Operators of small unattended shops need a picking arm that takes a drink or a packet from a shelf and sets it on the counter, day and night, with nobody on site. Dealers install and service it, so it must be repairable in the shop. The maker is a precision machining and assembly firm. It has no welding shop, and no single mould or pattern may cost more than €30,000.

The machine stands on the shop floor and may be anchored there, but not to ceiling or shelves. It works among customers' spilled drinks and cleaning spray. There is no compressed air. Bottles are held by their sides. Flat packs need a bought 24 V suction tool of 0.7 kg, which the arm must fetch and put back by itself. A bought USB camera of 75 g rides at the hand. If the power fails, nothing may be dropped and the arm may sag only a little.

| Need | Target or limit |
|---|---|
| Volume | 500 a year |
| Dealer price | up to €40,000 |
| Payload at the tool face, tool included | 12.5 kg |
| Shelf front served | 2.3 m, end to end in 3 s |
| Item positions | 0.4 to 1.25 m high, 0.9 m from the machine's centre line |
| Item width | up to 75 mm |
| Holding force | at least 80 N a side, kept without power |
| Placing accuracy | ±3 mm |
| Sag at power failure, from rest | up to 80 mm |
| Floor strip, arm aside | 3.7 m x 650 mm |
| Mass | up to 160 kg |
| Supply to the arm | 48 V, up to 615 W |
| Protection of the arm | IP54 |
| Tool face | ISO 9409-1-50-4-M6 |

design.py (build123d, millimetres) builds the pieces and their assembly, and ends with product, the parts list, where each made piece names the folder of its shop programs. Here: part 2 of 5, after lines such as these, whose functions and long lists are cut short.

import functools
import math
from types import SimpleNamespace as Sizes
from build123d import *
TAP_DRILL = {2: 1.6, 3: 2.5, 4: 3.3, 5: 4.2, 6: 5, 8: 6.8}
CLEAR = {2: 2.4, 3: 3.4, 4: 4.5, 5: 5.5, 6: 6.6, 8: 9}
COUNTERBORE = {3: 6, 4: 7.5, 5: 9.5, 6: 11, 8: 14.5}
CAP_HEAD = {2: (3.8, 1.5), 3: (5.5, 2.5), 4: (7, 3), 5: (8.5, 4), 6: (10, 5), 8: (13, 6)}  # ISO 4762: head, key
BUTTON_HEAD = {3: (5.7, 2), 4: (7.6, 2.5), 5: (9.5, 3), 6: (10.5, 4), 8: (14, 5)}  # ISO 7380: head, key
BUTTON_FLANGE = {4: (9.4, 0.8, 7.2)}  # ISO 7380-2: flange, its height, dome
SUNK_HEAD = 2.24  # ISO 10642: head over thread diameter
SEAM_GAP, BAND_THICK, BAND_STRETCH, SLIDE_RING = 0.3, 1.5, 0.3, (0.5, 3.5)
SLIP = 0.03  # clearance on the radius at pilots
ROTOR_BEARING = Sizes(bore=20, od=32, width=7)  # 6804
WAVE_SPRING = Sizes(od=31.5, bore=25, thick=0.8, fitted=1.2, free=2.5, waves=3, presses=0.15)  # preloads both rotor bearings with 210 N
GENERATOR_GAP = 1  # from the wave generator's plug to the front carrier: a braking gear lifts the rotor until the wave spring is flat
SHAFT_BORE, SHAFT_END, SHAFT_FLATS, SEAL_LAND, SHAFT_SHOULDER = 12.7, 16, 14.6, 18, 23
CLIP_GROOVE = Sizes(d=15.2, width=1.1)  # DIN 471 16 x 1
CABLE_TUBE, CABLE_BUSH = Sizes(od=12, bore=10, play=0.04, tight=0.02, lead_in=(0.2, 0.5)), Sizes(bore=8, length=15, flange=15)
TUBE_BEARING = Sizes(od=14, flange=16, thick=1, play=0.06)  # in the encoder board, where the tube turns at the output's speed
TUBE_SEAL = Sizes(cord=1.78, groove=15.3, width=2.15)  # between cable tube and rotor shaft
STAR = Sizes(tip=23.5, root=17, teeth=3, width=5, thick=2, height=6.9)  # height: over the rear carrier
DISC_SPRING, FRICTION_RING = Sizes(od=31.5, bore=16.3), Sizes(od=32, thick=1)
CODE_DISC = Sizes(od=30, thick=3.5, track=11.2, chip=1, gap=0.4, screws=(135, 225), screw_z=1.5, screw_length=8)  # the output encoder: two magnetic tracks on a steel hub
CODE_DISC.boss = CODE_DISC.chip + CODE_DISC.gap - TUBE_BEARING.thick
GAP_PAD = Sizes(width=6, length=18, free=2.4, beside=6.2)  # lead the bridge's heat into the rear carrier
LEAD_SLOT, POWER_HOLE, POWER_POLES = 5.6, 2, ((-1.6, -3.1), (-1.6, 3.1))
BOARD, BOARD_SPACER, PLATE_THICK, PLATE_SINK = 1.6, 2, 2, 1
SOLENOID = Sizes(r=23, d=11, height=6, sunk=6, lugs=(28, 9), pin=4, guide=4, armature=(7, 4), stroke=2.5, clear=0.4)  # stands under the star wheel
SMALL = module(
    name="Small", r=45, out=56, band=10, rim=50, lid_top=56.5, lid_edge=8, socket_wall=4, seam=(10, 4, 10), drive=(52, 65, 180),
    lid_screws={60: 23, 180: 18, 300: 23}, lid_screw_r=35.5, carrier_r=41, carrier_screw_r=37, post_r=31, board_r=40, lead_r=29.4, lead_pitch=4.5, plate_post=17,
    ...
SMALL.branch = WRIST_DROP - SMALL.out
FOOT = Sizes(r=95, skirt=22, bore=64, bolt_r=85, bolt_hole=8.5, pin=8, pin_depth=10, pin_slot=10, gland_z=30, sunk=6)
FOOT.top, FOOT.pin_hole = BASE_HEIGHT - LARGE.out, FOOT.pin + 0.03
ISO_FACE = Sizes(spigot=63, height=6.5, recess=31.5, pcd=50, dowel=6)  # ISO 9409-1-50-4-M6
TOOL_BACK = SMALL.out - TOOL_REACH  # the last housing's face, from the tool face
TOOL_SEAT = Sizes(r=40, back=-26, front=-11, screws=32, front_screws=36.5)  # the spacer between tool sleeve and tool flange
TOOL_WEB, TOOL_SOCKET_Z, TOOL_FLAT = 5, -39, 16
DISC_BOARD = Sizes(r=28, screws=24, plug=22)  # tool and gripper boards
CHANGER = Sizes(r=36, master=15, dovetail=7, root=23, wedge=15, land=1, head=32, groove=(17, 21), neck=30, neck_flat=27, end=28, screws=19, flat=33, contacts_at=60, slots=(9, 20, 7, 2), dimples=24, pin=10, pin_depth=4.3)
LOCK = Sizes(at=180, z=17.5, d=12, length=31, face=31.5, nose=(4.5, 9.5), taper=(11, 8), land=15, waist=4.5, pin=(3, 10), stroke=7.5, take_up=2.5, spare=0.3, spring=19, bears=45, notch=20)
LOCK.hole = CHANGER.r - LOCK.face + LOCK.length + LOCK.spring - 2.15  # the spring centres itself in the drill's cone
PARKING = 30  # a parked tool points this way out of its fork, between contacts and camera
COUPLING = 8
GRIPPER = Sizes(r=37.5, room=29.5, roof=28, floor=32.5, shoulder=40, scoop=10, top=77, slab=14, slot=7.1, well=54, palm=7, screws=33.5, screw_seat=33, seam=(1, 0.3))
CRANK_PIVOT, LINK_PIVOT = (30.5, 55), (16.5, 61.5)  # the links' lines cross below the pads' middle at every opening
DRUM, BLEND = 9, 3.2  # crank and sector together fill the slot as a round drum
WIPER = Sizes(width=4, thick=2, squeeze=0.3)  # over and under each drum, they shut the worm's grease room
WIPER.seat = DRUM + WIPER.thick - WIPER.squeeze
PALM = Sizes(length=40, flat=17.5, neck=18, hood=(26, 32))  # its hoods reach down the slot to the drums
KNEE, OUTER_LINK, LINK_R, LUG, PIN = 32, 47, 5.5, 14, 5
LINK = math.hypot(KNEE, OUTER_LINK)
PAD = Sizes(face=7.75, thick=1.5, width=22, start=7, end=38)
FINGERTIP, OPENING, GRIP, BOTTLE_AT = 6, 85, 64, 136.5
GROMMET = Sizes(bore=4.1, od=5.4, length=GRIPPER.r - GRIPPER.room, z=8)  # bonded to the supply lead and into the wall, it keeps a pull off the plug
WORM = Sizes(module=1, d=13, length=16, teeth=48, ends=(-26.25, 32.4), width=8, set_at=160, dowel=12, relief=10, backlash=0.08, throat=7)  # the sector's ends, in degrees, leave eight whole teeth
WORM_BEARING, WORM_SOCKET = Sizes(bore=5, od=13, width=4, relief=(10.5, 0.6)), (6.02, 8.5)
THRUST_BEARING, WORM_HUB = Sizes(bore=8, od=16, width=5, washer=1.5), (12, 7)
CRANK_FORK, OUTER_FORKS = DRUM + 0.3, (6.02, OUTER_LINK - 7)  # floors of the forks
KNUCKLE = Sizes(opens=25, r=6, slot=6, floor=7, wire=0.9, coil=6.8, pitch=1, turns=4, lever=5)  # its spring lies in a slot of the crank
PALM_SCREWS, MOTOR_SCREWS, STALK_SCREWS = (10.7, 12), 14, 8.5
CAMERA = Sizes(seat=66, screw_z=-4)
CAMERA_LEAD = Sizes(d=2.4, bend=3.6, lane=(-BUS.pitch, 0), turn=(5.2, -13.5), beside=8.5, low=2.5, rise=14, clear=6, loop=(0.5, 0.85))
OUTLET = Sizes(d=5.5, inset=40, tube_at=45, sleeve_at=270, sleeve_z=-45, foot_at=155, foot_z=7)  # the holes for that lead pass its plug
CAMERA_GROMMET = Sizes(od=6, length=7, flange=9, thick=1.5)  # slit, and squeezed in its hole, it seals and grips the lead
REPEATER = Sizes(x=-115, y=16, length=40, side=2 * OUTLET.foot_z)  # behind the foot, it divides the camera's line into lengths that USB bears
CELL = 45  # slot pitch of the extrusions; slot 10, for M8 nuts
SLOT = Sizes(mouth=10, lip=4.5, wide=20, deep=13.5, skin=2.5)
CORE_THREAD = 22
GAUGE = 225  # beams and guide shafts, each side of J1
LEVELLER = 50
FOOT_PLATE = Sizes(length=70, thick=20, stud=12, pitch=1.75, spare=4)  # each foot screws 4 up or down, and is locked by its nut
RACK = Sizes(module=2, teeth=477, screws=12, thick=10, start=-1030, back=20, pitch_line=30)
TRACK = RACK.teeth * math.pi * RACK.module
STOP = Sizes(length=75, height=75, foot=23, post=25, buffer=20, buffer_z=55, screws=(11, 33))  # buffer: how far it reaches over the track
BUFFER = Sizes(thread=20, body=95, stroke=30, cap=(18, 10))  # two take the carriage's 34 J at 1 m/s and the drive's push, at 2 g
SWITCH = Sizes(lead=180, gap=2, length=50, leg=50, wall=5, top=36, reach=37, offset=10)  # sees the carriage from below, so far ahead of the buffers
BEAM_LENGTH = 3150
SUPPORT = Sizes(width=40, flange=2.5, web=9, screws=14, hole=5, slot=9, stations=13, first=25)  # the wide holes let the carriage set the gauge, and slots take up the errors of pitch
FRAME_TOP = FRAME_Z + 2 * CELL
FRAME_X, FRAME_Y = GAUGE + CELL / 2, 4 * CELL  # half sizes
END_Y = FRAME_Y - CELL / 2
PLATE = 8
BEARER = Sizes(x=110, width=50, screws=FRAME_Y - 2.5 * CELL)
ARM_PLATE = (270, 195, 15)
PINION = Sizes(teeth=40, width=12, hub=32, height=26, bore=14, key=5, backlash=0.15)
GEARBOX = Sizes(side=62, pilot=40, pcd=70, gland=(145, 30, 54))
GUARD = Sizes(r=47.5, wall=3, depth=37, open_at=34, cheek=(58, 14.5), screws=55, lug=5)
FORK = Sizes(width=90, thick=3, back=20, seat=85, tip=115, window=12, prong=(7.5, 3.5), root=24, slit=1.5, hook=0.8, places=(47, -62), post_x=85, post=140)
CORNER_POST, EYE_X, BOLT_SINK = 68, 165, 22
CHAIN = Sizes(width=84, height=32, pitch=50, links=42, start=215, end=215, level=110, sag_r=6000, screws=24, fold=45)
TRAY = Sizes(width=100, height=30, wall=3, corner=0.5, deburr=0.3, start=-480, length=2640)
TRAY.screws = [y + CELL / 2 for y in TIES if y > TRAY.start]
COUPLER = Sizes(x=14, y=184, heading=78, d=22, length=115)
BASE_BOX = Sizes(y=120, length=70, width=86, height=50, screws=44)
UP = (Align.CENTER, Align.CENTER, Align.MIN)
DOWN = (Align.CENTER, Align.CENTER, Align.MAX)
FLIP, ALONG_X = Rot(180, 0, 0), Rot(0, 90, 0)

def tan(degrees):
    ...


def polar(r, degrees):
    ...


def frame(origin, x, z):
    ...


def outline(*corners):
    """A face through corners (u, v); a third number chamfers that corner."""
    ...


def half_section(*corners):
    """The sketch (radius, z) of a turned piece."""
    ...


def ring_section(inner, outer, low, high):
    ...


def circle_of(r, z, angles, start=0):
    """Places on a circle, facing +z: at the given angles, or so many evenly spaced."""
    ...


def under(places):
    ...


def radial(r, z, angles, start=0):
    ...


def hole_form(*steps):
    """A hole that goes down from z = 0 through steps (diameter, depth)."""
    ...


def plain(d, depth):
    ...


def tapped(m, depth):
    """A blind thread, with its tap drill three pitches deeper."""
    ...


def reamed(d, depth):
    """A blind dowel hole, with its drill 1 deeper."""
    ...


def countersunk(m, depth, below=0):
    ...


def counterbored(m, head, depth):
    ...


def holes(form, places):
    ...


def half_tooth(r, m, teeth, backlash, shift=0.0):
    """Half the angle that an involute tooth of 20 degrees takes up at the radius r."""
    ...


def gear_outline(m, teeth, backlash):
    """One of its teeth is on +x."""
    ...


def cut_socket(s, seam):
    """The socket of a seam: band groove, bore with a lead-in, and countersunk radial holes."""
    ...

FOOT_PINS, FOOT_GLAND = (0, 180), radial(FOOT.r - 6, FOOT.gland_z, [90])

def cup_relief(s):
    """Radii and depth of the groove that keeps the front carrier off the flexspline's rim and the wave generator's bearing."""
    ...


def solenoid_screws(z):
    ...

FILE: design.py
def make_wave_generator(s):
    g = s.gear
    top, face, cam, race, ball = g.width - 0.3, g.width - GENERATOR_GAP, cup_relief(s)[0] + 0.5, 0.41 * g.pd, 0.028 * g.pd
    with BuildPart() as plug:
        revolve(half_section((SHAFT_END / 2, 0), (0.478 * g.pd, 0, 0.4), (0.478 * g.pd, top), (race + ball, top), (race + ball, top / 2), (race - ball, top / 2), (race - ball, top),
                             (cam, top), (cam, face), (SHAFT_END / 2, face, 0.4)), Axis.Z)
    return plug.part


def make_stator_stack(s):
    m = s.motor
    with BuildPart() as stack:
        revolve(half_section((m.gap_d / 2, 0), (s.bore - 0.02, 0), (s.bore - 0.02, m.stack, 0.4), (m.gap_d / 2, m.stack)), Axis.Z)
        with PolarLocations(m.gap_d / 2, m.slots):
            Box(2.4, 1.2, m.stack, align=UP, mode=Mode.SUBTRACT)
    return stack.part


def make_end_winding(s):
    m = s.motor
    inner, outer = m.gap_d / 2 + 1.3, s.bore - m.rim
    with BuildPart() as winding:
        revolve(half_section((inner, 0), (outer, 0), (outer, m.ends, 1), (inner, m.ends, 1)), Axis.Z)
        with Locations(*circle_of((inner + outer) / 2, m.ends, m.slots)):
            Box(outer - inner + 2, 1, 1.5 * m.ends, mode=Mode.SUBTRACT)
    return winding.part


def make_rotor_magnets(s):
    m = s.motor
    with BuildPart() as rotor:
        revolve(half_section((m.bore / 2, 0), (m.gap_d / 2 - 0.6, 0), (m.gap_d / 2 - 0.6, m.stack + 3), (m.bore / 2, m.stack + 3, 0.4)), Axis.Z)
        with PolarLocations(m.gap_d / 2 - 0.6, m.poles):
            Box(4, 0.5, m.stack + 3, align=UP, mode=Mode.SUBTRACT)
    return rotor.part


def make_ring(bore, od, width, edge=0.0):
    """Bearing rings, spacers and washers."""
    corner = (edge,) if edge else ()
    with BuildPart() as ring:
        revolve(half_section((bore / 2, 0, *corner), (od / 2, 0, *corner), (od / 2, width, *corner), (bore / 2, width, *corner)), Axis.Z)
    return ring.part


def make_lip_seal(seal):
    a, b, w = seal.bore / 2, seal.od / 2, seal.width
    with BuildPart() as ring:
        revolve(half_section((a + 0.6, 0), (b, 0, 0.3), (b, w, 0.3), (b - 1.2, w), (b - 1.2, 1.2), (a + 1.6, 1.2), (a + 1.2, w - 0.6), (a, w - 0.6), (a, w - 1.4)), Axis.Z)
    return ring.part


def make_circlip():
    with BuildPart() as clip:
        with BuildSketch():
            with Locations((-0.4, 0)):
                Circle(CLIP_GROOVE.d / 2 + 1.8)
            with Locations((9.1, 2.3), (9.1, -2.3)):
                Circle(1.8)
                Circle(0.8, mode=Mode.SUBTRACT)
            Circle(CLIP_GROOVE.d / 2, mode=Mode.SUBTRACT)
            with Locations((9, 0)):
                Rectangle(6, 1.2, mode=Mode.SUBTRACT)
        extrude(amount=1)
    return clip.part


def make_friction_spring(s):
    d, f = DISC_SPRING, s.spring
    with BuildPart() as spring:
        revolve(half_section((d.od / 2, 0), (d.od / 2, f.thick), (d.bore / 2, f.fitted), (d.bore / 2, f.fitted - f.thick)), Axis.Z)
    return spring.part


def make_rotor_bearing(outer):
    b = ROTOR_BEARING
    race, seat, middle = b.bore / 2 + (2.1 if outer else 1.9), (b.od if outer else b.bore) / 2, b.width / 2
    with BuildPart() as ring:
        revolve(half_section((seat, 0, 0.3), (race, 0), (race, middle - 1.5), (race + 1.5, middle), (race, middle + 1.5), (race, b.width), (seat, b.width, 0.3)), Axis.Z)
    return ring.part


def make_wave_spring():
    w = WAVE_SPRING
    swing = (w.fitted - w.thick) / 2 + w.presses
    with BuildPart() as spring:
        for half in (0, 180):
            heights = {a: swing * (1 + math.cos(math.radians(w.waves * a))) - w.presses for a in range(half, half + 181, 10)}
            loft([Rot(0, 0, a) * ring_section(w.bore / 2, w.od / 2, z, z + w.thick) for a, z in heights.items()])
    return spring.part


def make_tube_seal():
    """An X-ring in its groove; the cable tube squeezes it by 6 %, as a rotary seal wants."""
    c, half = TUBE_SEAL.cord, TUBE_SEAL.cord / 2
    with BuildPart() as ring:
        with BuildSketch(Plane.XZ):
            with Locations((TUBE_SEAL.groove / 2 - half, TUBE_SEAL.width / 2)):
                Rectangle(0.7 * c, 0.7 * c)
                with GridLocations(0.6 * c, 0.6 * c, 2, 2):
                    Circle(0.2 * c)
        revolve(axis=Axis.Z)
    return ring.part


def make_gap_pad():
    with BuildPart() as pad:
        Box(GAP_PAD.width, GAP_PAD.length, GAP_PAD.free, align=UP)
    return pad.part


def make_cable_bush():
    """Keeps the twisting leads off the metal at both ends of a joint."""
    b, r = CABLE_BUSH, CABLE_TUBE.bore / 2 - 0.05
    with BuildPart() as bush:
        revolve(half_section((b.bore / 2, 1 - b.length, 0.3), (r, 1 - b.length, 0.3), (r, 0), (b.flange / 2, 0), (b.flange / 2, 1), (b.bore / 2, 1, 0.5)), Axis.Z)
    return bush.part


def make_tube_bearing():
    """Centres the encoder board on the cable tube. Its flange lies on the chip's side of the board, and sets the code disc's height."""
    b, r = TUBE_BEARING, (CABLE_TUBE.od + TUBE_BEARING.play) / 2
    with BuildPart() as bearing:
        revolve(half_section((r, -b.thick, 0.3), (b.flange / 2, -b.thick), (b.flange / 2, 0), (b.od / 2, 0), (b.od / 2, BOARD), (r, BOARD)), Axis.Z)
    return bearing.part


def disc_screws(r):
    return radial(r, CODE_DISC.screw_z, CODE_DISC.screws)


def make_code_disc():
    """With the board in place, its boss is held flat against the tube bearing and its screws are tightened from the side: that squares it and sets the reading gap."""
    c, r, boss = CODE_DISC, CABLE_TUBE.od / 2, TUBE_BEARING.flange / 2
    with BuildPart() as disc:
        revolve(half_section((r, 0), (c.od / 2, 0), (c.od / 2, c.thick), (boss, c.thick), (boss, c.thick + c.boss), (r, c.thick + c.boss)), Axis.Z)
        holes(plain(2, c.od / 2), disc_screws(c.od / 2))
    return disc.part


def make_brake_solenoid():
    b = SOLENOID
    guide, room = b.pin + 2 * SLIP, b.armature[0] + 2 * SLIP
    with BuildPart() as solenoid:
        with Locations((b.r, 0, -b.sunk)):
            Cylinder(b.d / 2 - 0.05, b.sunk + b.height, align=UP)
        chamfer(solenoid.edges().sort_by(Axis.Z)[0], 0.4)
        with Locations((b.lugs[0], 0)):
            Box(6, 2 * b.lugs[1] + 6, 1.5, align=UP)
        holes(plain(CLEAR[2], 1.5), solenoid_screws(1.5))
        holes(hole_form((guide, 0), (guide, b.guide), (room, b.guide), (room, b.guide + b.stroke + b.armature[1])), [Pos(b.r, 0, b.height)])
    return solenoid.part


def make_brake_pin():
    """Drawn pulled in. Without power its spring lifts it between the star wheel's teeth: by 1 mm before the next tooth comes, at the motor's top speed."""
    b = SOLENOID
    tip, neck = b.height + b.clear - STAR.height, b.guide + b.stroke
    with BuildPart() as pin:
        add(hole_form((b.pin, tip), (b.pin, neck), (b.armature[0], neck), (b.armature[0], neck + b.armature[1])))
    return pin.part


def make_post(length, stud):
    with BuildPart() as post:
        with BuildSketch():
            RegularPolygon(2.75, 6, major_radius=False, rotation=30)
        extrude(amount=length)
        Cylinder(1.5, stud, align=DOWN)
        holes(plain(3, 7), [Pos(0, 0, length)])
    return post.part


def make_plug(length, width, height):
    """A keyed plug, latched in its header."""
    with BuildPart() as plug:
        Box(length, width, height - 1.5, align=UP)
        Box(length - 1, width - 1, height, align=UP)
        with Locations((0, width / 2, 1)):
            Box(2, 1, height - 2.5, align=UP)
    return plug.part


def make_power_plug():
    """A keyed header with a push-on terminal for each power lead and a small plug for the data pair; one by one, they pass the cable bushes."""
    length, width, height = POWER_PLUG
    with BuildPart() as plug:
        Box(length, width, height / 2, align=UP)
        with Locations(*POWER_POLES):
            Cylinder(2.3, height, align=UP)
        with Locations((2.8, 0)):
            Box(2.6, 4.4, height - 1, align=UP)
    return plug.part


def make_motor_plug(pitch, height):
    """A keyed plug of three poles along y, latched in its header."""
    width = min(pitch - 0.1, 5)
    with BuildPart() as plug:
        Box(width, 3 * pitch, height, align=UP)
        chamfer(plug.edges().filter_by(Axis.Z).sort_by(Axis((0, 0, 0), (1, 1, 0)))[-1], 1)
        with Locations((0, 1.5 * pitch, 1)):
            Box(2, 1.2, height - 2, align=UP)
    return plug.part


def make_screw(standard, m, length):
    with BuildPart() as screw:
        shank = [(0, -length), (m / 2, -length, 0.1 * m)]
        if standard == "ISO4762":
            (head, key), top = CAP_HEAD[m], m
            revolve(half_section(*shank, (m / 2, 0), (head / 2, 0), (head / 2, top, 0.1 * m), (0, top)), Axis.Z)
        elif standard == "ISO7380":
            (head, key), top = BUTTON_HEAD[m], 0.55 * m
            revolve(half_section(*shank, (m / 2, 0), (head / 2, 0), (head / 2, 0.15 * top), (0.4 * head, 0.62 * top), (0.23 * head, top), (0, top)), Axis.Z)
        elif standard == "ISO7380-2":
            (flange, rim, dome), key, top = BUTTON_FLANGE[m], BUTTON_HEAD[m][1], 0.55 * m
            revolve(half_section(*shank, (m / 2, 0), (flange / 2, 0), (flange / 2, rim), (dome / 2, rim), (0.4 * dome, 0.7 * top), (0.24 * dome, top), (0, top)), Axis.Z)
        elif standard == "ISO10642":
            key, top = BUTTON_HEAD[m][1], 0
            revolve(half_section(*shank, (m / 2, (1 - SUNK_HEAD) * m / 2), (SUNK_HEAD * m / 2, 0), (0, 0)), Axis.Z)
        else:
            key, top = m / 2, 0
            revolve(half_section(*shank, (m / 2, 0), (0, 0)), Axis.Z)
        with BuildSketch(Plane.XY.offset(top)):
            RegularPolygon(key / 2, 6, major_radius=False)
        extrude(amount=-0.4 * m, mode=Mode.SUBTRACT)
    return screw.part


def make_nut(m, flats, height):
    with BuildPart() as nut:
        with BuildSketch():
            RegularPolygon(flats / 2, 6, major_radius=False)
            Circle(m / 2, mode=Mode.SUBTRACT)
        extrude(amount=height)
    return nut.part


def make_dowel(d, length):
    with BuildPart() as pin:
        revolve(half_section((0, 0), (d / 2, 0, 0.1 * d), (d / 2, length, 0.1 * d), (0, length)), Axis.Z)
    return pin.part


def make_insert():
    with BuildPart() as insert:
        revolve(ring_section(1.5, 2, -6, 0), Axis.Z)
    return insert.part


# ================================================================ tool flange (z = 0 on the tool face)
TOOL_SEAM = Pos(0, 0, TOOL_BACK)
TOOL_WEB_Z = TOOL_SEAT.back - TOOL_WEB
TOOL_SOCKET = radial(SMALL.r - 1, TOOL_SOCKET_Z, [0])
TOOL_OUTLET = radial(SMALL.r, OUTLET.sleeve_z, [OUTLET.sleeve_at])


def make_tool_sleeve():
    s = SMALL
    with BuildPart() as sleeve:
        revolve(half_section((s.spigot - 2, TOOL_BACK + SEAM_GAP), (s.r, TOOL_BACK + SEAM_GAP), (s.r, -ISO_FACE.height - 1, 0.8), (TOOL_SEAT.r + 2, -ISO_FACE.height - 1), (TOOL_SEAT.r + 2, TOOL_SEAT.back + 2),
                             (TOOL_SEAT.r + 0.03, TOOL_SEAT.back + 2, 0.4), (TOOL_SEAT.r + 0.03, TOOL_SEAT.back), (10, TOOL_SEAT.back), (10, TOOL_WEB_Z), (s.spigot - 2, TOOL_WEB_Z)), Axis.Z)
        cut_socket(s, TOOL_SEAM)
        holes(plain(CLEAR[4], TOOL_WEB), circle_of(TOOL_SEAT.screws, TOOL_SEAT.back, 6, 30))
        holes(plain(3, TOOL_WEB), circle_of(DISC_BOARD.screws, TOOL_SEAT.back, 3, 60))
        with Locations(*TOOL_SOCKET):
            Box(TOOL_FLAT, s.r, 2, align=UP, mode=Mode.SUBTRACT)
        holes(plain(8, 8), TOOL_SOCKET)  # M8 tool connector
        holes(plain(OUTLET.d, 8), TOOL_OUTLET)
    return sleeve.part


def make_tool_flange():
    f, rim = ISO_FACE, TOOL_SEAT.r + 1.5  # ISO 9409-1-50-4-M6
    with BuildPart() as flange:
        revolve(half_section((0, TOOL_SEAT.front), (rim, TOOL_SEAT.front, 0.4), (rim, -f.height, 0.5), (f.spigot / 2, -f.height), (f.spigot / 2, 0, 0.5), (f.recess / 2, 0, 0.5), (f.recess / 2, -6), (0, -6)), Axis.Z)
        holes(plain(6, -TOOL_SEAT.front), circle_of(f.pcd / 2, 0, 4, 45))
        holes(reamed(f.dowel + 0.01, 6), circle_of(f.pcd / 2, 0, [180]))  # H7: the pin comes with the tool
        holes(countersunk(3, 5), circle_of(TOOL_SEAT.front_screws, -f.height, 8, 22.5))
    return flange.part


def make_tool_spacer():
    s = TOOL_SEAT
    with BuildPart() as spacer:
        revolve(half_section((0, s.back), (s.r, s.back, 0.5), (s.r, s.front), (24, s.front), (24, s.front - 8), (0, s.front - 8)), Axis.Z)
        holes(tapped(4, 8), under(circle_of(s.screws, s.back, 6, 30)))
        holes(tapped(3, 7), circle_of(s.front_screws, s.front, 8, 22.5))
    return spacer.part


def make_tool_socket():
    with BuildPart() as socket:
        revolve(half_section((0, -7), (4, -7), (4, 0), (5.5, 0), (5.5, 2.5), (4, 2.5), (4, 8), (0, 8)), Axis.Z)
    return socket.part


def make_angle_plug():
    """M8 plug: its nut screws down along z, and its lead leaves along +x."""
    with BuildPart() as plug:
        revolve(half_section((4, 0), (5.2, 0), (5.2, 9), (4.2, 9), (4.2, 10), (5, 10), (5, 22, 1.2), (0, 22), (0, 5), (4, 5)), Axis.Z)
        with Locations(Pos(0, 0, 16) * ALONG_X):
            Cone(4.2, 3, 16, align=UP)
    return plug.part


# ================================================================ tool changer and camera
CHANGER_FLOOR = CHANGER.master - CHANGER.dovetail
LOCK_WAIST = LOCK.take_up + LOCK.pin[0] + LOCK.stroke + LOCK.spare
LOCK_PIN = circle_of(LOCK.face - LOCK.land - LOCK_WAIST + LOCK.take_up + LOCK.pin[0] / 2, CHANGER.end + 2, [LOCK.at])
LOCK_NOTCH = radial(LOCK.face - LOCK.taper[0], LOCK.z, [LOCK.at])[0] * Rot(0, 0, -LOCK.bears) * Pos(0, LOCK.d / 2 - 0.01) * Rot(LOCK.taper[1], 0, 0) * Pos(0, -LOCK.notch / 2)  # its side lies along the bolt's taper
HEAD_FACE = CHANGER_FLOOR + 0.3
CONTACT_SCREW_Z = (4, CHANGER.end - 3)


def stalk_screws(x):
    return [Pos(x, side * STALK_SCREWS, 4) * ALONG_X for side in (1, -1)]


def changer_disc():
    c, pilot = CHANGER, ISO_FACE.recess / 2 - SLIP
    with BuildPart() as disc:
        revolve(half_section((0, -3), (pilot, -3, 0.5), (pilot, 0), (c.r, 0, 0.5), (c.r, c.master, 0.5), (0, c.master)), Axis.Z)
    return disc.part


def flank_frames():
    """For each side of the dovetail: x is square to its root, outward."""
    return [Pos(side * CHANGER.root, 0) * Rot(0, 0, 90 - side * (90 - CHANGER.wedge)) for side in (1, -1)]


def undercut(z):
    return (CHANGER.master - z) * tan(30)


def dovetail_walls(land):
    """What lies outside the dovetail's flanks; land: how high their edges are blunted."""
    c = CHANGER
    edge = [(undercut(c.master - land), z) for z in sorted({c.master - land, c.master})]
    wall = Pos(0, -2 * c.r) * half_section((c.r, c.master), (c.r, CHANGER_FLOOR), (undercut(CHANGER_FLOOR), CHANGER_FLOOR), *edge)
    return [side * Solid.extrude(wall, (0, 4 * c.r, 0)) for side in flank_frames()]


def make_changer_master():
    """Set down 25 ahead of its seat, it clears the tool's head by 3 a side. It slides home across the tool's weight, and the flanks carry load and torque."""
    c, disc, walls = CHANGER, changer_disc(), dovetail_walls(CHANGER.land)
    with BuildPart() as slot:
        revolve(ring_section(0, c.r + 1, CHANGER_FLOOR, c.master), Axis.Z)
        add(walls, mode=Mode.SUBTRACT)
    with BuildPart() as master:  # pilot, bolts and dowel to ISO 9409-1-50-4-M6
        add(disc)
        add(slot.part, mode=Mode.SUBTRACT)
        with Locations((c.flat + 5, 0, 0)):
            Box(10, 40, c.master, align=UP, mode=Mode.SUBTRACT)
        holes(counterbored(6, 3.8, CHANGER_FLOOR), circle_of(ISO_FACE.pcd / 2, CHANGER_FLOOR, 4, 45))
        holes(plain(COUNTERBORE[6], c.dovetail), circle_of(ISO_FACE.pcd / 2, c.master, 4, 45))
        holes(reamed(ISO_FACE.dowel - 0.02, c.pin_depth), under(circle_of(ISO_FACE.pcd / 2, 0, [180])))
        holes(tapped(4, 8), stalk_screws(c.flat))
        holes(tapped(3, 4.5), radial(c.r, CONTACT_SCREW_Z[0], [c.contacts_at + 8]))
        with Locations(LOCK_NOTCH):
            Cylinder(LOCK.notch / 2, c.r, align=UP, mode=Mode.SUBTRACT)
    return master.part


def changer_head():
    """A head for the dovetail, a shoulder, a groove for the parking fork, and a pilot for the tool."""
    c = CHANGER
    with BuildPart() as head:
        revolve(half_section((0, HEAD_FACE), (c.head, HEAD_FACE, 0.8), (c.head, c.master), (c.r - 1, c.master), (c.r - 1, c.groove[0]), (c.neck, c.groove[0]), (c.neck, c.groove[1]), (c.r, c.groove[1]),
                             (c.r, c.end, 0.5), (10 - SLIP, c.end), (10 - SLIP, c.end + 2, 0.4), (0, c.end + 2)), Axis.Z)
    return head.part


def make_changer_plate():
    c, head, walls = CHANGER, changer_head(), dovetail_walls(0)
    beside, length, width, depth = c.slots
    with BuildPart() as plate:
        add(head)
        add(walls, mode=Mode.SUBTRACT)
        with Locations(*circle_of(c.neck_flat + 5, c.groove[0], 2, PARKING + 90)):  # flats that clock it in the fork
            Box(10, 2 * c.r, c.groove[1] - c.groove[0], align=UP, mode=Mode.SUBTRACT)
        with BuildSketch(*circle_of(beside, HEAD_FACE, 2, PARKING)):
            SlotOverall(length, width, rotation=90)
        extrude(amount=depth, mode=Mode.SUBTRACT)
        holes(hole_form((2.4, 0), (2.4, depth), (0, depth + 0.72)), under(circle_of(c.dimples, HEAD_FACE, 2, PARKING)))
        holes(counterbored(5, c.dovetail, c.end), under(circle_of(c.screws, CHANGER_FLOOR, 4, 45)))
        holes(reamed(LOCK.d + 0.03, LOCK.hole), radial(c.r, LOCK.z, [LOCK.at]))
        holes(plain(LOCK.pin[0] - 0.02, LOCK.pin[1]), LOCK_PIN)
        holes(tapped(3, 4.5), radial(c.r, CONTACT_SCREW_Z[1], [c.contacts_at + 8]))
    return plate.part


def make_lock_bolt():
    """Its self-locking taper (below z = 0) stands in the master's notch and draws the dovetail tight, until the fork or a finger presses its nose in."""
    r, waist, (nose, tip), (taper, angle) = LOCK.d / 2 - 0.01, LOCK.waist / 2, LOCK.nose, LOCK.taper
    with BuildPart() as bolt:
        revolve(half_section((0, -LOCK.length), (r, -LOCK.length, 0.3), (r, -LOCK.land - LOCK_WAIST), (waist, -LOCK.land - LOCK_WAIST), (waist, -LOCK.land), (r, -LOCK.land),
                             (r, -taper), (r - taper * tan(angle), 0, 0.3), (nose / 2, 0), (nose / 2, tip, 0.6), (0, tip)), Axis.Z)
    return bolt.part


CONTACTS = Sizes(top=57, width=26, socket_r=50.5, relief=46, screw_seat=CHANGER.r + 12.5)


def make_contact_block(low, high, screw_z, way):
    """One half of the changer's eight-pin contact set, with its M8 socket."""
    with BuildPart() as block:
        with BuildSketch(Plane.XY.offset(low)):
            with Locations((CONTACTS.top - 13, 0)):
                RectangleRounded(26, CONTACTS.width, 3)
            Circle(CHANGER.r, mode=Mode.SUBTRACT)
        extrude(amount=high - low)
        with Locations((0, 0, CHANGER.end)):
            Cylinder(GRIPPER.r + 0.2, 5, align=UP, mode=Mode.SUBTRACT)
        revolve(ring_section(0, CONTACTS.relief, CHANGER.groove[0] - 0.5, CHANGER.groove[1] + 0.5), Axis.Z, mode=Mode.SUBTRACT)  # clears the fork's prong
        with Locations((CONTACTS.socket_r, 0, high if way > 0 else low)):
            Cylinder(4, 11)
        holes(counterbored(3, 10, 24), radial(CONTACTS.screw_seat + 10, screw_z, [8]))
    return block.part


def make_camera_stalk():
    x = CHANGER.flat
    with BuildPart() as stalk:
        with BuildSketch(Plane.YZ.offset(x)):
            with Locations((0, 6)):
                RectangleRounded(28, 14, 3)
        extrude(amount=4)
        with BuildSketch(Plane.XZ):
            with BuildLine():
                Polyline((x + 4, 0), (x + 4, 12), (CAMERA.seat, 9), (CAMERA.seat, -16), (CAMERA.seat - 3, -16))
                RadiusArc((CAMERA.seat - 3, -16), (x + 4, 0), -28)
            make_face()
        extrude(amount=4.5, both=True)
        holes(plain(CLEAR[4], 4), stalk_screws(x + 4))
        holes(plain(4, 8), camera_screws(CAMERA.seat))  # heat-set inserts
    return stalk.part


def camera_screws(x):
    return [Pos(x, 0, z) * ALONG_X for z in (CAMERA.screw_z, CAMERA.screw_z + 8)]


def make_camera():
    x = CAMERA.seat
    with BuildPart() as camera:
        with Locations((x + 7, 0, -10)):  # folded foot
            Box(14, 38, 44)
        fillet(camera.edges(), 4)
        with Locations((x + 9, 0, 14)):
            Box(8, 24, 10)
        with BuildPart() as head:
            with BuildSketch(Plane.XY.offset(16)):
                with Locations((x + 9, 0)):
                    SlotOverall(70, 26, rotation=90)
            extrude(amount=22)
            fillet(head.edges().group_by(Axis.Z)[0], 8)
            fillet(head.edges().group_by(Axis.Z)[-1], 1.5)
        with BuildSketch(Pos(x + 9, 0, 38)):  # the front glass lies behind a bezel
            SlotOverall(64, 20, rotation=90)
        extrude(amount=-0.6, mode=Mode.SUBTRACT)
        holes(hole_form((16, 0), (9, 2)), [Pos(x + 9, 0, 38)])  # lens
        holes(counterbored(3, 7, 14), camera_screws(x + 14))
    return camera.part


# ================================================================ gripper (z = 0 on its base; the fingers open along y)
FINGERS = [frame((0, 0, 0), (0, side, 0), (side, 0, 0)) for side in (1, -1)]  # x outward, y along the tool, z along the pins
INLET_AT = CHANGER.contacts_at + 55
GRIPPER_INLET = radial(GRIPPER.r, GROMMET.z, [INLET_AT])
TIGHT, FREE = PIN - 0.02, PIN + 0.03  # reamed holes that hold a pin, and that turn on it


def lean(gap):
    """The links' angle from the tool's axis when the pads stand so far apart."""
    return math.degrees(math.asin((gap / 2 + PAD.face - LINK_PIVOT[0]) / LINK))


def palm_screws(z):
    return [Pos(a * PALM_SCREWS[0], b * PALM_SCREWS[1], z) for a in (1, -1) for b in (1, -1)]


def make_gripper_coupling():
    g = GRIPPER
    with BuildPart() as coupling:
        revolve(half_section((10, -COUPLING, 0.5), (g.r, -COUPLING, 0.5), (g.r, 0, 0.5), (g.room - SLIP, 0), (g.room - SLIP, 1.5, 0.3), (10, 1.5)), Axis.Z)
        holes(plain(5, COUPLING + 1.5), circle_of(CHANGER.screws, 1.5, 4, 45))
        holes(plain(3, COUPLING + 1.5), circle_of(DISC_BOARD.screws, 1.5, 3, 60))
        holes(plain(3, COUPLING), circle_of(g.screws, 0, 4, 45))
    return coupling.part


def gripper_cup():
    g = GRIPPER
    with BuildPart() as cup:
        revolve(half_section((g.room, 0, 0.4), (g.r, 0, 0.5), (g.r, g.top, 12), (8, g.top), (8, g.roof), (g.room, g.roof)), Axis.Z)
    return cup.part

def make_gripper_body():
    g, cup = GRIPPER, gripper_cup()
    with BuildPart() as body:
        add(cup)
        with BuildSketch(Plane.XZ):  # the scoops that leave the flat knuckle
            with Locations(*[(side * (g.slab + 30), g.shoulder + 30) for side in (1, -1)]):
                RectangleRounded(60, 60, g.scoop)
        extrude(amount=g.r, both=True, mode=Mode.SUBTRACT)
        with BuildSketch(Plane.XY.offset(g.floor)):  # room for the worm sectors
            RectangleRounded(2 * g.slot, g.well, 6.5)
        extrude(amount=g.top, mode=Mode.SUBTRACT)
        with Locations((0, 0, CRANK_PIVOT[1] - WIPER.seat)):
            Box(2 * g.slot, 2 * g.r, g.top, align=UP, mode=Mode.SUBTRACT)
        holes(plain(TIGHT, 2 * g.slab), [f * Pos(*p, g.slab) for f in FINGERS for p in (CRANK_PIVOT, LINK_PIVOT)])
        with Locations(*circle_of(g.r, 0, 2, 90)):  # the seam along each flank
            Box(2 * g.seam[1], g.seam[0], g.top, align=UP, mode=Mode.SUBTRACT)
        holes(counterbored(3, g.top - g.screw_seat, g.top), circle_of(g.screws, g.top, 4, 45))
        holes(tapped(3, 6.5), palm_screws(g.top))
        holes(countersunk(3, g.floor - g.roof), circle_of(MOTOR_SCREWS, g.floor, [90, 270]))
        holes(plain(5.5, 10), GRIPPER_INLET)
    return body.part


HOOD_Z, HOOD_WIDTH = CRANK_PIVOT[1] + WIPER.seat - GRIPPER.top, 2 * GRIPPER.slot - 0.2


def palm_side():
    """The palm and its hoods as seen along the pins; the slopes go on with the body's chamfer."""
    p, top = PALM, GRIPPER.palm
    nose = (p.flat + top - HOOD_Z - p.hood[1]) / 2
    half = [(p.neck, 0), (p.hood[0], HOOD_Z), (p.hood[1], HOOD_Z), (p.hood[1] + nose, HOOD_Z + nose), (p.flat, top)]
    with BuildSketch() as side:
        add(outline(*half, *[(-y, z) for y, z in half[::-1]]))
        fillet([v for v in side.vertices() if abs(v.Y) < 0.01], 4.2)
    return side.sketch


def palm_plan():
    with BuildSketch() as plan:
        Rectangle(2 * GRIPPER.slab, PALM.length)
        Rectangle(HOOD_WIDTH, 2 * GRIPPER.r)
        fillet([v for v in plan.vertices() if abs(v.Y) < GRIPPER.r - 1], BLEND)
    return plan.sketch


def make_palm():
    g, b, side, plan = GRIPPER, WORM_BEARING, palm_side(), palm_plan()
    with BuildPart() as palm:
        extrude(plan, g.palm)
        Box(HOOD_WIDTH, 2 * g.r, -HOOD_Z, align=DOWN)
        extrude(Plane.YZ * side, g.r, both=True, mode=Mode.INTERSECT)
        holes(hole_form((b.od, 0), (b.od, b.width), (b.relief[0], b.width), (b.relief[0], b.width + b.relief[1])), [FLIP])  # seat of the worm's bearing
        holes(plain(CLEAR[3], g.palm), palm_screws(g.palm))
    return palm.part


def make_wiper():
    with BuildPart() as wiper:
        Box(WIPER.width, WIPER.thick, 2 * GRIPPER.slot, align=(Align.CENTER, Align.MIN, Align.CENTER))
    return wiper.part


WORM_LEAD = math.pi * WORM.module
WORM_FOOT, WORM_NECK = GRIPPER.floor + 1 - CRANK_PIVOT[1], GRIPPER.top - CRANK_PIVOT[1]
WORM_ROOT, WORM_TIP = WORM.d / 2 - 1.25 * WORM.module, WORM.d / 2 + WORM.module
WORM_SCREW = radial(WORM_HUB[0] / 2, WORM_FOOT + 4, [0])


def worm_gap(r):
    return WORM_LEAD / 2 + 0.1 + 2 * (r - WORM.d / 2) * tan(20)


def worm_blank():
    half, journal, end = WORM.length / 2, WORM_BEARING.bore / 2 + 0.003, WORM_NECK + WORM_BEARING.width
    hub, relief, seat, shoulder = WORM_HUB[0] / 2, WORM_FOOT + WORM_HUB[1], THRUST_BEARING.bore / 2 - 0.02, WORM_NECK - THRUST_BEARING.width
    return [(0, WORM_FOOT), (hub, WORM_FOOT, 0.3), (hub, relief), (WORM.relief / 2, relief), (WORM.relief / 2, -half), (WORM_TIP, -half, 1), (WORM_TIP, half, 1), (5.2, half), (5.2, shoulder),
            (seat, shoulder), (seat, WORM_NECK - 0.5, 0.3), (journal, WORM_NECK - 0.5), (journal, end, 0.3), (0, end)]


def make_worm():
    with BuildPart() as worm:
        revolve(half_section(*worm_blank()), Axis.Z)
        r = WORM_TIP + 0.3
        section = half_section((WORM_ROOT, -worm_gap(WORM_ROOT) / 2), (r, -worm_gap(r) / 2), (r, worm_gap(r) / 2), (WORM_ROOT, worm_gap(WORM_ROOT) / 2))
        groove = Solid.sweep(section, Edge.make_helix(WORM_LEAD, WORM_LEAD, WORM.d / 2), is_frenet=True)
        for turn in range(-3, 3):
            holes(groove, [Pos(0, 0, turn * WORM_LEAD)])
        holes(reamed(*WORM_SOCKET), [Pos(0, 0, WORM_FOOT) * FLIP])
        holes(plain(3, 4), WORM_SCREW)
    return worm.part


SECTOR_MIDDLE = 90 / WORM.teeth  # a quarter pitch off a tooth, so that the same sector, turned over, fits the worm's other side
THROAT_AT, SECTOR_TIP = WORM.module * WORM.teeth / 2 + WORM.throat, WORM.module * (WORM.teeth / 2 + 1.9)
LEAD_ANGLE = math.degrees(math.atan(WORM.module / WORM.d))


def sector_blank(r):
    with BuildPart() as blank:
        with BuildSketch() as sketch:
            add(outline((0, 0), *[polar(2 * r, end) for end in WORM.ends]))
            Circle(r, mode=Mode.INTERSECT)
            Circle(DRUM)
            fillet([v for v in sketch.vertices() if 0 < v.X < DRUM], BLEND)
        extrude(amount=WORM.width / 2, both=True)
        Torus(THROAT_AT, WORM.throat - WORM.module, mode=Mode.SUBTRACT, rotation=(0, 0, 180))
        holes(plain(FREE, WORM.width), [Pos(0, 0, WORM.width / 2)])
        holes(plain(3.98, WORM.width), circle_of(WORM.dowel, WORM.width / 2, [SECTOR_MIDDLE]))
    return blank.part


def throat_rise(z):
    """How far the sector's teeth are shifted outward, so far from its middle plane."""
    return math.hypot(WORM.throat, z) - WORM.throat


def sector_gap(z):
    m, shift = WORM.module, throat_rise(z)
    pitch = m * WORM.teeth / 2
    twist = math.degrees(z * tan(LEAD_ANGLE) / pitch)
    left, right = ([polar(r, twist + way * (180 / WORM.teeth - half_tooth(r, m, WORM.teeth, WORM.backlash, shift))) for r in (pitch + shift + k * m for k in (-1.25, 0, 1.3))] for way in (-1, 1))
    return Pos(0, 0, z) * Face(Wire([Edge.make_three_point_arc(*left), Edge.make_line(left[2], right[2]), Edge.make_three_point_arc(*right[::-1]), Edge.make_line(right[0], left[0])]))


def make_worm_sector():
    """Throated: its teeth curve round the worm, so that the thread bears along a line, with 330 MPa at the rated grip."""
    blank = sector_blank(SECTOR_TIP)
    with BuildPart() as gap:
        loft([sector_gap(k * (WORM.width + 0.4) / 6) for k in range(-3, 4)])
    with BuildPart() as sector:
        add(blank)
        holes(gap.part, [Rot(0, 0, (k + 0.5) * 360 / WORM.teeth) for k in range(-4, 5)])
    return sector.part


def make_crank():
    """Forked round its sector. The outer link stops on its top face in a pinch, and on its slanted end when the finger has curled."""
    k, end = KNUCKLE, KNEE + LINK_R
    slant = Vector(KNEE, 0) + Vector(polar(k.r, 90 - k.opens))
    with BuildPart() as crank:
        with BuildSketch() as sketch:
            with BuildLine():
                Polyline((KNEE, k.r), (0, k.r), (0, -k.r), (end, -k.r), (end, slant.Y - (end - slant.X) * tan(k.opens)), slant)
                CenterArc((KNEE, 0), k.r, 90 - k.opens, k.opens)
            make_face()
            fillet(sketch.vertices().group_by(Axis.X)[-1], 1)
            with Locations(polar(WORM.dowel / 2, WORM.set_at)):
                SlotCenterToCenter(WORM.dowel, DRUM, rotation=WORM.set_at)
            Circle(DRUM)
            fillet([v for v in sketch.vertices() if abs(math.hypot(v.X, v.Y) - DRUM) < 0.01], BLEND)
        extrude(amount=LUG / 2, both=True)
        with Locations((CRANK_FORK - 15, 0)):
            Box(30, 40, WORM.width + 0.1, mode=Mode.SUBTRACT)
        with Locations((KNEE - k.floor + 15, 0)):
            Box(30, 40, k.slot, mode=Mode.SUBTRACT)
        holes(plain(FREE, LUG), [Pos(0, 0, LUG / 2), Pos(KNEE, 0, LUG / 2)])
        holes(plain(3.98, LUG), circle_of(WORM.dowel, LUG / 2, [WORM.set_at]))
    return crank.part


# The tips of the knuckle's spring, on the floors of the outer link's fork and of the crank's slot
KNUCKLE_TIPS = [(KNUCKLE.lever, OUTER_FORKS[0] - KNUCKLE.wire / 2 + 0.1, -2.4), (KNUCKLE.wire / 2 - KNUCKLE.floor - 0.1, -KNUCKLE.lever, 2.4)]


def make_knuckle_spring():
    """Holds the empty finger on its stop. Work on the outer half of the pads presses it there too, and is pinched parallel; nearer the palm it opens the knuckle, and the tip curls round it."""
    k, r = KNUCKLE, KNUCKLE.coil / 2
    legs = [math.sqrt(x * x + y * y - r * r) for x, y, _ in KNUCKLE_TIPS]
    first, last = (math.degrees(math.atan2(y, x) + side * math.atan(leg / r)) % 360 for (x, y, _), leg, side in zip(KNUCKLE_TIPS, legs, (1, -1)))
    height = k.pitch * (k.turns + (last - first) / 360)
    with BuildPart() as spring:
        with BuildLine() as wire:
            coil = Rot(0, 0, first) * Edge.make_helix(k.pitch, height, r, (0, 0, -height / 2))
            start = Line(coil @ 0 - (coil % 0) * legs[0], coil @ 0)
            add(coil)
            Line(coil @ 1, coil @ 1 + (coil % 1) * legs[1])
        with BuildSketch(Plane(start @ 0, z_dir=start % 0)):
            Circle(k.wire / 2)
        sweep(path=wire.wire())
    return spring.part


def make_outer_link():
    with BuildPart() as link:
        with BuildSketch():
            with Locations((OUTER_LINK / 2, 0)):
                SlotCenterToCenter(OUTER_LINK, 2 * LINK_R)
        extrude(amount=GRIPPER.slab, both=True)
        with Locations((OUTER_FORKS[0] - 10, 0), (OUTER_FORKS[1] + 10, 0)):
            Box(20, 20, LUG + 0.2, mode=Mode.SUBTRACT)
        holes(plain(TIGHT, 2 * GRIPPER.slab), [Pos(x, 0, GRIPPER.slab) for x in (0, OUTER_LINK)])
    return link.part


PRONG = 19.5


def make_inner_link():
    with BuildPart() as link:
        with BuildSketch():
            with Locations((LINK / 2, 0)):
                SlotCenterToCenter(LINK, 2 * LINK_R)
        extrude(amount=PRONG, both=True)
        with BuildSketch(Plane.XZ):
            with Locations((8, 0)):
                RectangleRounded(42, 2 * GRIPPER.slab + 0.3, 3.5)
            with Locations((LINK + 2, 0)):
                RectangleRounded(30, LUG + 0.2, 3.5)
            with Locations(*[(LINK + 2, side * (GRIPPER.slab + 10)) for side in (1, -1)]):
                RectangleRounded(46, 20, 5)
        extrude(amount=LINK_R, both=True, mode=Mode.SUBTRACT)
        holes(plain(FREE, 2 * PRONG), [Pos(0, 0, PRONG)])
        holes(plain(TIGHT, 2 * PRONG), [Pos(LINK, 0, PRONG)])
    return link.part


TIP_HEEL = (CRANK_PIVOT[0] - LINK_PIVOT[0], CRANK_PIVOT[1] - LINK_PIVOT[1])
TIP_SEAT = -PAD.face + PAD.thick + FINGERTIP


def tip_screws(x):
    return [Pos(x, 16, side * 3.6) * ALONG_X for side in (1, -1)]


def make_tip_link():
    heel = math.degrees(math.atan2(TIP_HEEL[1], TIP_HEEL[0]))
    with BuildPart() as link:
        with BuildSketch() as sketch:
            with Locations((TIP_HEEL[0] / 2, TIP_HEEL[1] / 2)):
                SlotCenterToCenter(math.hypot(*TIP_HEEL), 9, rotation=heel)
            add(outline((TIP_SEAT, 0), (16, -3), (TIP_SEAT + 5, 9), (TIP_SEAT + 5, 21), (TIP_SEAT, 21)))
            fillet([v for v in sketch.vertices() if -1 < v.Y < 10 and -1 < v.X < 16], 2.6)
        extrude(amount=LUG / 2, both=True)
        holes(plain(FREE, LUG), [Pos(0, 0, LUG / 2), Pos(*TIP_HEEL, LUG / 2)])
        holes(plain(CLEAR[3], 5), tip_screws(TIP_SEAT + 5))
    return link.part


def make_fingertip():
    with BuildPart() as tip:
        extrude(outline((TIP_SEAT - FINGERTIP, PAD.start), (TIP_SEAT, PAD.start), (TIP_SEAT, PAD.end, 3), (TIP_SEAT - FINGERTIP, PAD.end)), PAD.width / 2, both=True)
        holes(plain(3, FINGERTIP), tip_screws(TIP_SEAT))
    return tip.part


def make_finger_pad():
    with BuildPart() as pad:
        with BuildSketch():
            RectangleRounded(PAD.width, PAD.end - PAD.start, 2)
        extrude(amount=PAD.thick)
    return pad.part


def make_gripper_motor():
    with BuildPart() as motor:
        revolve(half_section((0, -17), (20, -17, 1), (20, 0), (7.98, 0), (7.98, 2), (3.02, 2), (3.02, -6), (0, -6)), Axis.Z)
        holes(plain(3, 7), circle_of(MOTOR_SCREWS, 0, [90, 270]))
    return motor.part


def make_gripper_motor_shaft():
    with BuildPart() as shaft:
        revolve(half_section((0, -6), (3, -6), (3, 13.5, 0.4), (0, 13.5)), Axis.Z)
        with Locations((3.5, 0, 5)):
            Box(2, 6, 9, align=UP, mode=Mode.SUBTRACT)
    return shaft.part


def make_vacuum_gripper():
    """The spare tool, in the frame of its changer plate."""
    z = CHANGER.end
    with BuildPart() as tool:
        revolve(half_section((0, z + 2.5), (10, z + 2.5), (10, z, 0.5), (37.5, z, 1), (37.5, z + 34), (0, z + 34)), Axis.Z)
        for height, side, corner in ((34, 70, 30), (44, 76, 16), (92, 76, 16), (104, 62, 14)):
            with BuildSketch(Plane.XY.offset(z + height)):
                RectangleRounded(side, side, corner, rotation=CHANGER.contacts_at)
        loft(ruled=True)
        with Locations((0, 0, z + 104)):
            Cylinder(9, 12, align=UP)
        revolve(ring_section(37, 38, z + 13.5, z + 14.5), Axis.Z, mode=Mode.SUBTRACT)  # seam of its coupling
        for side in radial(38, z + 68, 2, CHANGER.contacts_at + 90):  # a cover on each flank, with two screw heads and a vent
            with BuildSketch(side):
                RectangleRounded(44, 40, 4)
                RectangleRounded(42, 38, 3, mode=Mode.SUBTRACT)
            extrude(amount=-0.5, mode=Mode.SUBTRACT)
            with Locations(*[side * Pos(-27, y, -3) for y in (-17, 17)]):
                Cylinder(2.8, 3.5, align=UP)
            with BuildSketch(side * Pos(30, 0)):
                SlotOverall(30, 3, rotation=90)
            extrude(amount=-6, mode=Mode.SUBTRACT)
        holes(plain(5, 10), under(circle_of(CHANGER.screws, z, 4, 45)))
    return tool.part


def make_suction_cup():
    with BuildPart() as cup:
        revolve(half_section((3, 0), (12, 0), (24, 7), (17, 12), (26, 19), (24.5, 20), (14, 12), (20, 7), (11, 3), (3, 3)), Axis.Z)
    return cup.part


def make_bottle():
    """A 20 oz bottle, gripped at its waist (z = 0)."""
    waist = GRIP / 2 + 0.2  # the pads press on it
    with BuildPart() as bottle:
        with BuildSketch(Plane.XZ):
            with BuildLine():
                Polyline((12.5, 116), (12.5, 130), (0, 130), (0, -90), (25, -90))
                Spline((25, -90), (34.5, -74), (35.5, -54), (32.5, -30), (waist, -13), tangents=[(1, 0.5), (0, 1)])
                Line((waist, -13), (waist, 12))
                Spline((waist, 12), (35.5, 24), (35.5, 58), (31, 79), (18, 102), (12.5, 116), tangents=[(0.2, 1), (-0.2, 1)])
            make_face()
        revolve(axis=Axis.Z)
        revolve(ring_section(0, 16.5, 116.3, 117.7), Axis.Z)  # neck ring
        with Locations(*[p * Rot(0, 50, 0) for p in circle_of(28, -90, 5)]):
            Cylinder(6, 50, mode=Mode.SUBTRACT)
    return bottle.part


def make_bottle_cap():
    with BuildPart() as cap:
        revolve(half_section((12.5, 118), (15.5, 118), (15, 134, 1), (0, 134), (0, 130), (12.5, 130)), Axis.Z)
    return cap.part


def make_strap(tube):
    """Holds the camera's lead on a tube; the lead runs through the eye at +x."""
    with BuildPart() as strap:
        with BuildSketch():
            Circle(tube.r + 1.3)
            with Locations((tube.r + 3, 0)):
                RectangleRounded(8, 9, 3)
                Circle(2.3, mode=Mode.SUBTRACT)
            Circle(tube.r, mode=Mode.SUBTRACT)
        extrude(amount=7.6)
        with Locations(*radial(tube.r + 0.5, 3.8, [-25])):  # ratchet head, and the cut-off tail
            Box(12, 10, 6.5, align=UP)
            Box(7.6, 1.3, 9, align=UP)
    return strap.part


def make_camera_grommet():
    g, bore = CAMERA_GROMMET, CAMERA_LEAD.d / 2
    with BuildPart() as grommet:
        revolve(half_section((bore, -g.length), (g.od / 2, -g.length, 0.8), (g.od / 2, 0), (g.flange / 2, 0), (g.flange / 2, g.thick, 0.8), (bore, g.thick)), Axis.Z)
    return grommet.part


def make_repeater():
    """The camera's lead plugs in at +y; its own lead leaves at -y."""
    with BuildPart() as repeater:
        Box(REPEATER.side, REPEATER.length, REPEATER.side, align=UP)
        fillet(repeater.edges().filter_by(Axis.Y), 2)
    return repeater.part


# ================================================================ rail and carriage
def cores(nx, ny):
    return [(CELL * (i - (nx - 1) / 2), CELL * (j - (ny - 1) / 2)) for i in range(nx) for j in range(ny)]


@functools.cache
def slotted_section(nx, ny):
    """An extrusion of nx by ny cells, with a slot in each outer side and a core hole for M8 in each cell."""
    h, w = CELL / 2, SLOT.wide / 2
    floor, web, skin = h - SLOT.deep, w + SLOT.skin, h - SLOT.skin
    slot = [(floor, floor - SLOT.skin), (web, w), (h - SLOT.lip, w), (h - SLOT.lip, SLOT.mouth / 2), (h - 1, SLOT.mouth / 2), (h, SLOT.mouth / 2 + 1)]
    void = [(floor, floor - SLOT.skin), (web, w), (web, skin), (h, skin)]
    with BuildSketch() as section:
        RectangleRounded(nx * CELL, ny * CELL, 2)
        for x, y in cores(nx, ny):
            outer = [(x + dx, y + dy) not in cores(nx, ny) for dx, dy in ((CELL, 0), (0, CELL), (-CELL, 0), (0, -CELL))]
            for k in range(4):
                half = slot if outer[k] else void
                with Locations(Pos(x, y) * Rot(0, 0, 90 * k)):
                    add(outline(*half, *[(u, -v) for u, v in half[::-1]]), mode=Mode.SUBTRACT)
                    if outer[k] and outer[(k + 1) % 4]:
                        add(outline((web, web), (skin, web), (skin, skin), (web, skin)), mode=Mode.SUBTRACT)
            with Locations((x, y)):
                Circle(TAP_DRILL[8] / 2, mode=Mode.SUBTRACT)
        if nx > 1 and ny > 1:
            Rectangle(2 * SLOT.deep, 2 * SLOT.deep, mode=Mode.SUBTRACT)
    return section.sketch


def make_extrusion(nx, ny, length, tapped_ends=(), bolts=()):
    """A length along z, about its middle. tapped_ends: 1 or -1, with M8 in the cores; bolts: (x, z) of counterbored cross holes from +y."""
    section = slotted_section(nx, ny)
    with BuildPart() as bar:
        extrude(Pos(0, 0, -length / 2) * section, length)
        for end in tapped_ends:
            holes(plain(8, CORE_THREAD), [Pos(x, y, end * length / 2) * Rot(90 - 90 * end, 0, 0) for x, y in cores(nx, ny)])
        for x, z in bolts:
            holes(counterbored(8, BOLT_SINK, CELL), [Pos(x, CELL / 2, z) * Rot(-90, 0, 0)])
    return bar.part


def make_beam():
    return make_extrusion(1, 3, BEAM_LENGTH)


def make_tie():
    return make_extrusion(2, 1, 2 * GAUGE - CELL)


def make_end_member():
    return make_extrusion(1, 2, 2 * FRAME_X, tapped_ends=(1, -1))


def make_near_member():
    return make_extrusion(2, 2, 2 * (FRAME_Y - CELL))


def make_far_member():
    return make_extrusion(1, 2, 2 * (FRAME_Y - CELL))


FORK_POST_BOLTS = [(0, FORK.post / 2 - PLATE - CELL * k) for k in (0.5, 1.5)]
FORK_BAR_BOLTS = [(-CELL / 2, side * FORK.post_x) for side in (1, -1)]


def make_fork_post():
    return make_extrusion(1, 1, FORK.post, tapped_ends=(1,), bolts=FORK_POST_BOLTS)


def make_fork_bar():
    return make_extrusion(2, 1, 2 * FORK.post_x + CELL, bolts=FORK_BAR_BOLTS)


def make_corner_post():
    length = make_extrusion(1, 1, CORNER_POST)
    with BuildPart() as post:
        add(length)
        holes(plain(CLEAR[8], CORNER_POST), [Pos(0, 0, CORNER_POST / 2)])
    return post.part


def plate_blank(length, width, thick=PLATE):
    with BuildSketch() as sketch:
        RectangleRounded(length, width, 3)
    extrude(sketch.sketch, thick)


def grid(xs, ys, z=PLATE):
    return [Pos(x, y, z) for x in xs for y in ys]


def both(size):
    return -size, size


def make_side_plate():
    with BuildPart() as plate:
        plate_blank(3 * CELL, 2 * CELL)
        holes(plain(CLEAR[8], PLATE), [Pos(x, y, PLATE) for x, y in cores(3, 2)])
    return plate.part


def make_bearer():
    with BuildPart() as bar:
        plate_blank(BEARER.width, 2 * FRAME_Y)
        holes(countersunk(8, PLATE), grid([0], both(END_Y)))
        holes(plain(CLEAR[8], PLATE), grid([0], both(BEARER.screws)))
        holes(plain(8, PLATE), grid([0], both(BEARER.screws + CELL)))
    return bar.part


def make_arm_plate():
    top = ARM_PLATE[2]
    with BuildPart() as plate:
        plate_blank(*ARM_PLATE)
        holes(counterbored(8, 7, top), grid(both(BEARER.x), both(BEARER.screws), top))
        holes(plain(8, top), circle_of(FOOT.bolt_r, top, 4, 45))
        holes(plain(FOOT.pin - 0.02, top), circle_of(FOOT.bolt_r, top, FOOT_PINS))
    return plate.part


def make_motor_plate():
    with BuildPart() as plate:
        plate_blank(2 * CELL, 2 * FRAME_Y)
        holes(plain(CLEAR[8], PLATE), grid(both(CELL / 2), both(END_Y)))
        holes(plain(GEARBOX.pilot + 0.3, PLATE), [Pos(0, 0, PLATE)])
        holes(plain(CLEAR[6], PLATE), circle_of(GEARBOX.pcd / 2, PLATE, 4, 45))
        holes(plain(5, PLATE), grid([0], both(GUARD.screws)))
    return plate.part


def make_pinion_guard():
    """Hangs under the motor plate; its cheeks reach over the rack to the guide shaft"""
    g = GUARD
    with BuildPart() as guard:
        for r, depth, mode in ((g.r, g.depth, Mode.ADD), (g.r - g.wall, g.depth - g.wall, Mode.SUBTRACT)):
            with BuildSketch():
                Circle(r)
                Rectangle(g.cheek[0], 2 * r, align=(Align.MAX, Align.CENTER))
            extrude(amount=-depth, mode=mode)
        with Locations((-g.open_at - g.r / 2, 0, -g.cheek[1])):
            Box(g.r, 2 * g.r, g.depth, align=DOWN, mode=Mode.SUBTRACT)
        with BuildSketch():
            SlotCenterToCenter(2 * g.screws, 16, rotation=90)
            Rectangle(16, 2 * (g.r - g.wall), mode=Mode.SUBTRACT)
        extrude(amount=-g.lug)
        holes(plain(CLEAR[5], g.lug), grid([0], both(g.screws), 0))
    return guard.part


SWITCH_SEAT, SWITCH_SCREW = Pos(-SWITCH.reach, -SWITCH.offset, SWITCH.top), Pos(-SWITCH.wall, SWITCH.offset) * Rot(0, -90, 0)


def make_switch_bracket():
    """An angle on a beam's inner face, with its origin on the top slot"""
    w = SWITCH
    with BuildPart() as angle:
        extrude(Plane.XZ * outline((0, w.top), (-w.leg, w.top), (-w.leg, w.top - w.wall), (-w.wall, w.top - w.wall), (-w.wall, w.top - w.leg), (0, w.top - w.leg)), CELL / 2, both=True)
        holes(plain(CLEAR[8], w.wall), [SWITCH_SEAT, SWITCH_SCREW])
    return angle.part


CHAIN_BRACKET_Y = END_Y + CELL * 0.75


def make_chain_bracket():
    y = CHAIN_BRACKET_Y
    with BuildPart() as plate:
        plate_blank(TRAY.width, 2.5 * CELL)
        holes(plain(CLEAR[8], PLATE), grid(both(CELL / 2), [END_Y - y]))
        holes(plain(6, PLATE), grid(both(CHAIN.screws), [CHAIN.start - y]) + [Pos(COUPLER.x, COUPLER.y - y, PLATE)])
    return plate.part


def make_tie_block():
    with BuildPart() as block:
        plate_blank(CELL, CELL, CELL / 2)
        holes(counterbored(8, 4.5, CELL / 2), [Pos(0, 0, CELL / 2)])
    return block.part


def make_stop_block():
    """Stands on a beam's end, from y = 0 away from the carriage"""
    face = STOP.length - STOP.post
    with BuildPart() as block:
        extrude(Plane.YZ * outline((0, 0), (STOP.length, 0), (STOP.length, STOP.height, 3), (face, STOP.height, 3), (face, STOP.foot), (0, STOP.foot)), 16, both=True)
        fillet(block.edges().filter_by(Axis.X).sort_by_distance((0, face, STOP.foot))[0], 8.5)
        holes(plain(CLEAR[8], STOP.foot), grid([0], STOP.screws, STOP.foot))
        holes(plain(BUFFER.thread, STOP.post), [Pos(0, face, STOP.buffer_z) * Rot(90, 0, 0)])
    return block.part


def make_foot_plate():
    p = FOOT_PLATE
    with BuildPart() as plate:
        Box(CELL, p.length, p.thick, align=UP)
        holes(counterbored(8, 5, p.thick), under(grid([0], both(CELL / 2), 0)))
        holes(plain(p.stud, p.thick), [FLIP])
    return plate.part


def make_tool_fork():
    """Its screws lie on the x axis, and its prongs point to -y. They spring over a tool's flats and hook behind them; a notch in the seat presses the tool's bolt."""
    f, c = FORK, CHANGER
    throat, hook = c.neck_flat + 0.1, c.neck_flat - f.hook
    behind = [(x, -f.seat - math.sqrt((c.neck + 0.1) ** 2 - x ** 2)) for x in (hook, throat)]
    with BuildSketch() as seat:
        with Locations((0, -f.seat)):
            Circle(c.neck + 0.1)
            Rectangle(2 * throat - f.slit, c.r, align=UP[1:], mode=Mode.INTERSECT)
    with BuildPart() as fork:
        with BuildSketch():
            side = [(f.width / 2, f.back, 2), (f.width / 2, -f.seat + 25), (throat + f.prong[0] + f.slit, -f.seat + 15), (throat + f.prong[0] + f.slit, -f.root), (throat + f.prong[0], -f.root),
                    (throat + f.prong[1], behind[0][1]), (throat + f.prong[1] + 1.5, -f.tip), (throat + 2.5, -f.tip), (hook, behind[0][1] - 2), *behind,
                    (throat, -f.root), (throat - f.slit, -f.root), (throat - f.slit, -f.seat), (f.window, -f.seat), (f.window, -f.back)]
            add(outline(*side, *[(-p[0], *p[1:]) for p in side[::-1]]))
            add(seat.sketch, mode=Mode.SUBTRACT)
            with Locations(Pos(0, -f.seat) * Rot(0, 0, PARKING - 90 - LOCK.at)):
                Rectangle(LOCK.face + LOCK.nose[1] - LOCK.stroke, 10, align=(Align.MIN, Align.CENTER), mode=Mode.SUBTRACT)
        extrude(amount=f.thick)
        holes(plain(CLEAR[8], f.thick), grid(both(CELL / 2), [0], f.thick))
    return fork.part


PINION_SCREW = radial(PINION.hub / 2, (PINION.width + PINION.height) / 2, [0])
KEY_TOP = PINION.bore / 2 + 2  # DIN 6885 key 5 x 5


def make_pinion():
    p = PINION
    with BuildPart() as pinion:
        extrude(gear_outline(RACK.module, p.teeth, p.backlash), p.width)
        revolve(half_section((0, p.width), (p.hub / 2, p.width), (p.hub / 2, p.height, 0.5), (0, p.height)), Axis.Z)
        holes(plain(p.bore, p.height), [Pos(0, 0, p.height)])
        with Locations(((KEY_TOP + 0.3) / 2, 0)):
            Box(KEY_TOP + 0.3, p.key, p.height, align=UP, mode=Mode.SUBTRACT)
        holes(plain(4, p.hub / 2 - KEY_TOP), PINION_SCREW)
    return pinion.part


def chain_headings(travel):
    """Where each link points, from the carriage: level, then sagging to the loop, and back along the tray."""
    c, knee, r = CHAIN, 930 - travel / 2, 90
    for _ in range(200):
        runs = [c.pitch * (k + 0.5) for k in range(c.links)]
        headings = [-min(max(min(u, knee) - c.level, 0) / (c.sag_r * max(knee / 930, 1) ** 2) + max(u - knee, 0) / r, math.pi) for u in runs]
        knee += (c.end - c.start - travel - c.pitch * sum(map(math.cos, headings))) / 3
        r += (FRAME_TOP + PLATE - LEVELLER - CELL - TRAY.wall + c.pitch * sum(map(math.sin, headings))) / 3
    return [math.degrees(a) for a in headings]


def make_chain_link(end=False):
    """Its eyes lie on z, and its pins a pitch along x. An end link is open above, and has screw holes."""
    c, side = CHAIN, CHAIN.height - 0.6
    with BuildPart() as link:
        for x, z, thick in ((0, c.width / 2, 2.9), (c.pitch, c.width / 2 - 3.1, 2.9)):
            with BuildSketch(Plane.XY.offset(z)):
                with Locations((x, 0)):
                    Circle(side / 2)
                with Locations((x / 2 + c.pitch / 4, 0)):
                    Rectangle(c.pitch / 2, side)
            extrude(amount=-thick)
        with Locations((c.pitch / 2, 0, c.width / 2)):
            Box(17, side, 6, align=DOWN)
        with Locations((c.pitch, 0, c.width / 2)):
            Cylinder(5, 6, align=DOWN)
        holes(plain(10.1, 3), [Pos(0, 0, c.width / 2)])
        mirror(about=Plane.XY)
        for y, thick in [(2.5 - c.height / 2, 5)] if end else [(y, 3) for y in both(side / 2 - 1.5)]:
            with Locations((c.pitch / 2, y)):
                Box(17, thick, c.width - 6)
        if end:
            holes(plain(CLEAR[6], 5), [Pos(c.pitch / 2, -c.height / 2, z) * Rot(90, 0, 0) for z in both(c.screws)])
    return link.part


def make_chain_tray():
    t = TRAY
    with BuildPart() as tray:
        with BuildSketch(Plane.XZ.offset(-t.start)) as channel:
            Rectangle(t.width, t.height, align=UP[1:])
            with Locations((0, t.wall)):
                Rectangle(t.width - 2 * t.wall, t.height, align=UP[1:], mode=Mode.SUBTRACT)
            fillet(channel.vertices(), t.corner)
        extrude(amount=-t.length)
        chamfer(tray.faces().filter_by(Axis.Y).edges(), t.deburr)  # the sawn ends are brushed
        holes(countersunk(4, t.wall), grid([0], t.screws, t.wall))
        holes(plain(CLEAR[6], t.wall), grid(both(CHAIN.screws), [CHAIN.end], t.wall) + grid([0], [BASE_BOX.y + y for y in both(BASE_BOX.screws)], t.wall))
    return tray.part


TRACK_SCREWS = [TRACK * (k + 0.5) / RACK.screws for k in range(RACK.screws)]


def support_screws(z):
    return grid(both(SUPPORT.screws), [SUPPORT.first + (TRACK - 2 * SUPPORT.first) * k / (SUPPORT.stations - 1) for k in range(SUPPORT.stations)], z)


def track_holes():
    """Rack and strip are screwed to their beams, and carry the guide rails."""
    holes(countersunk(5, RACK.thick, 0.2), grid([0], TRACK_SCREWS, RACK.thick))
    holes(plain(4, RACK.thick), support_screws(RACK.thick))
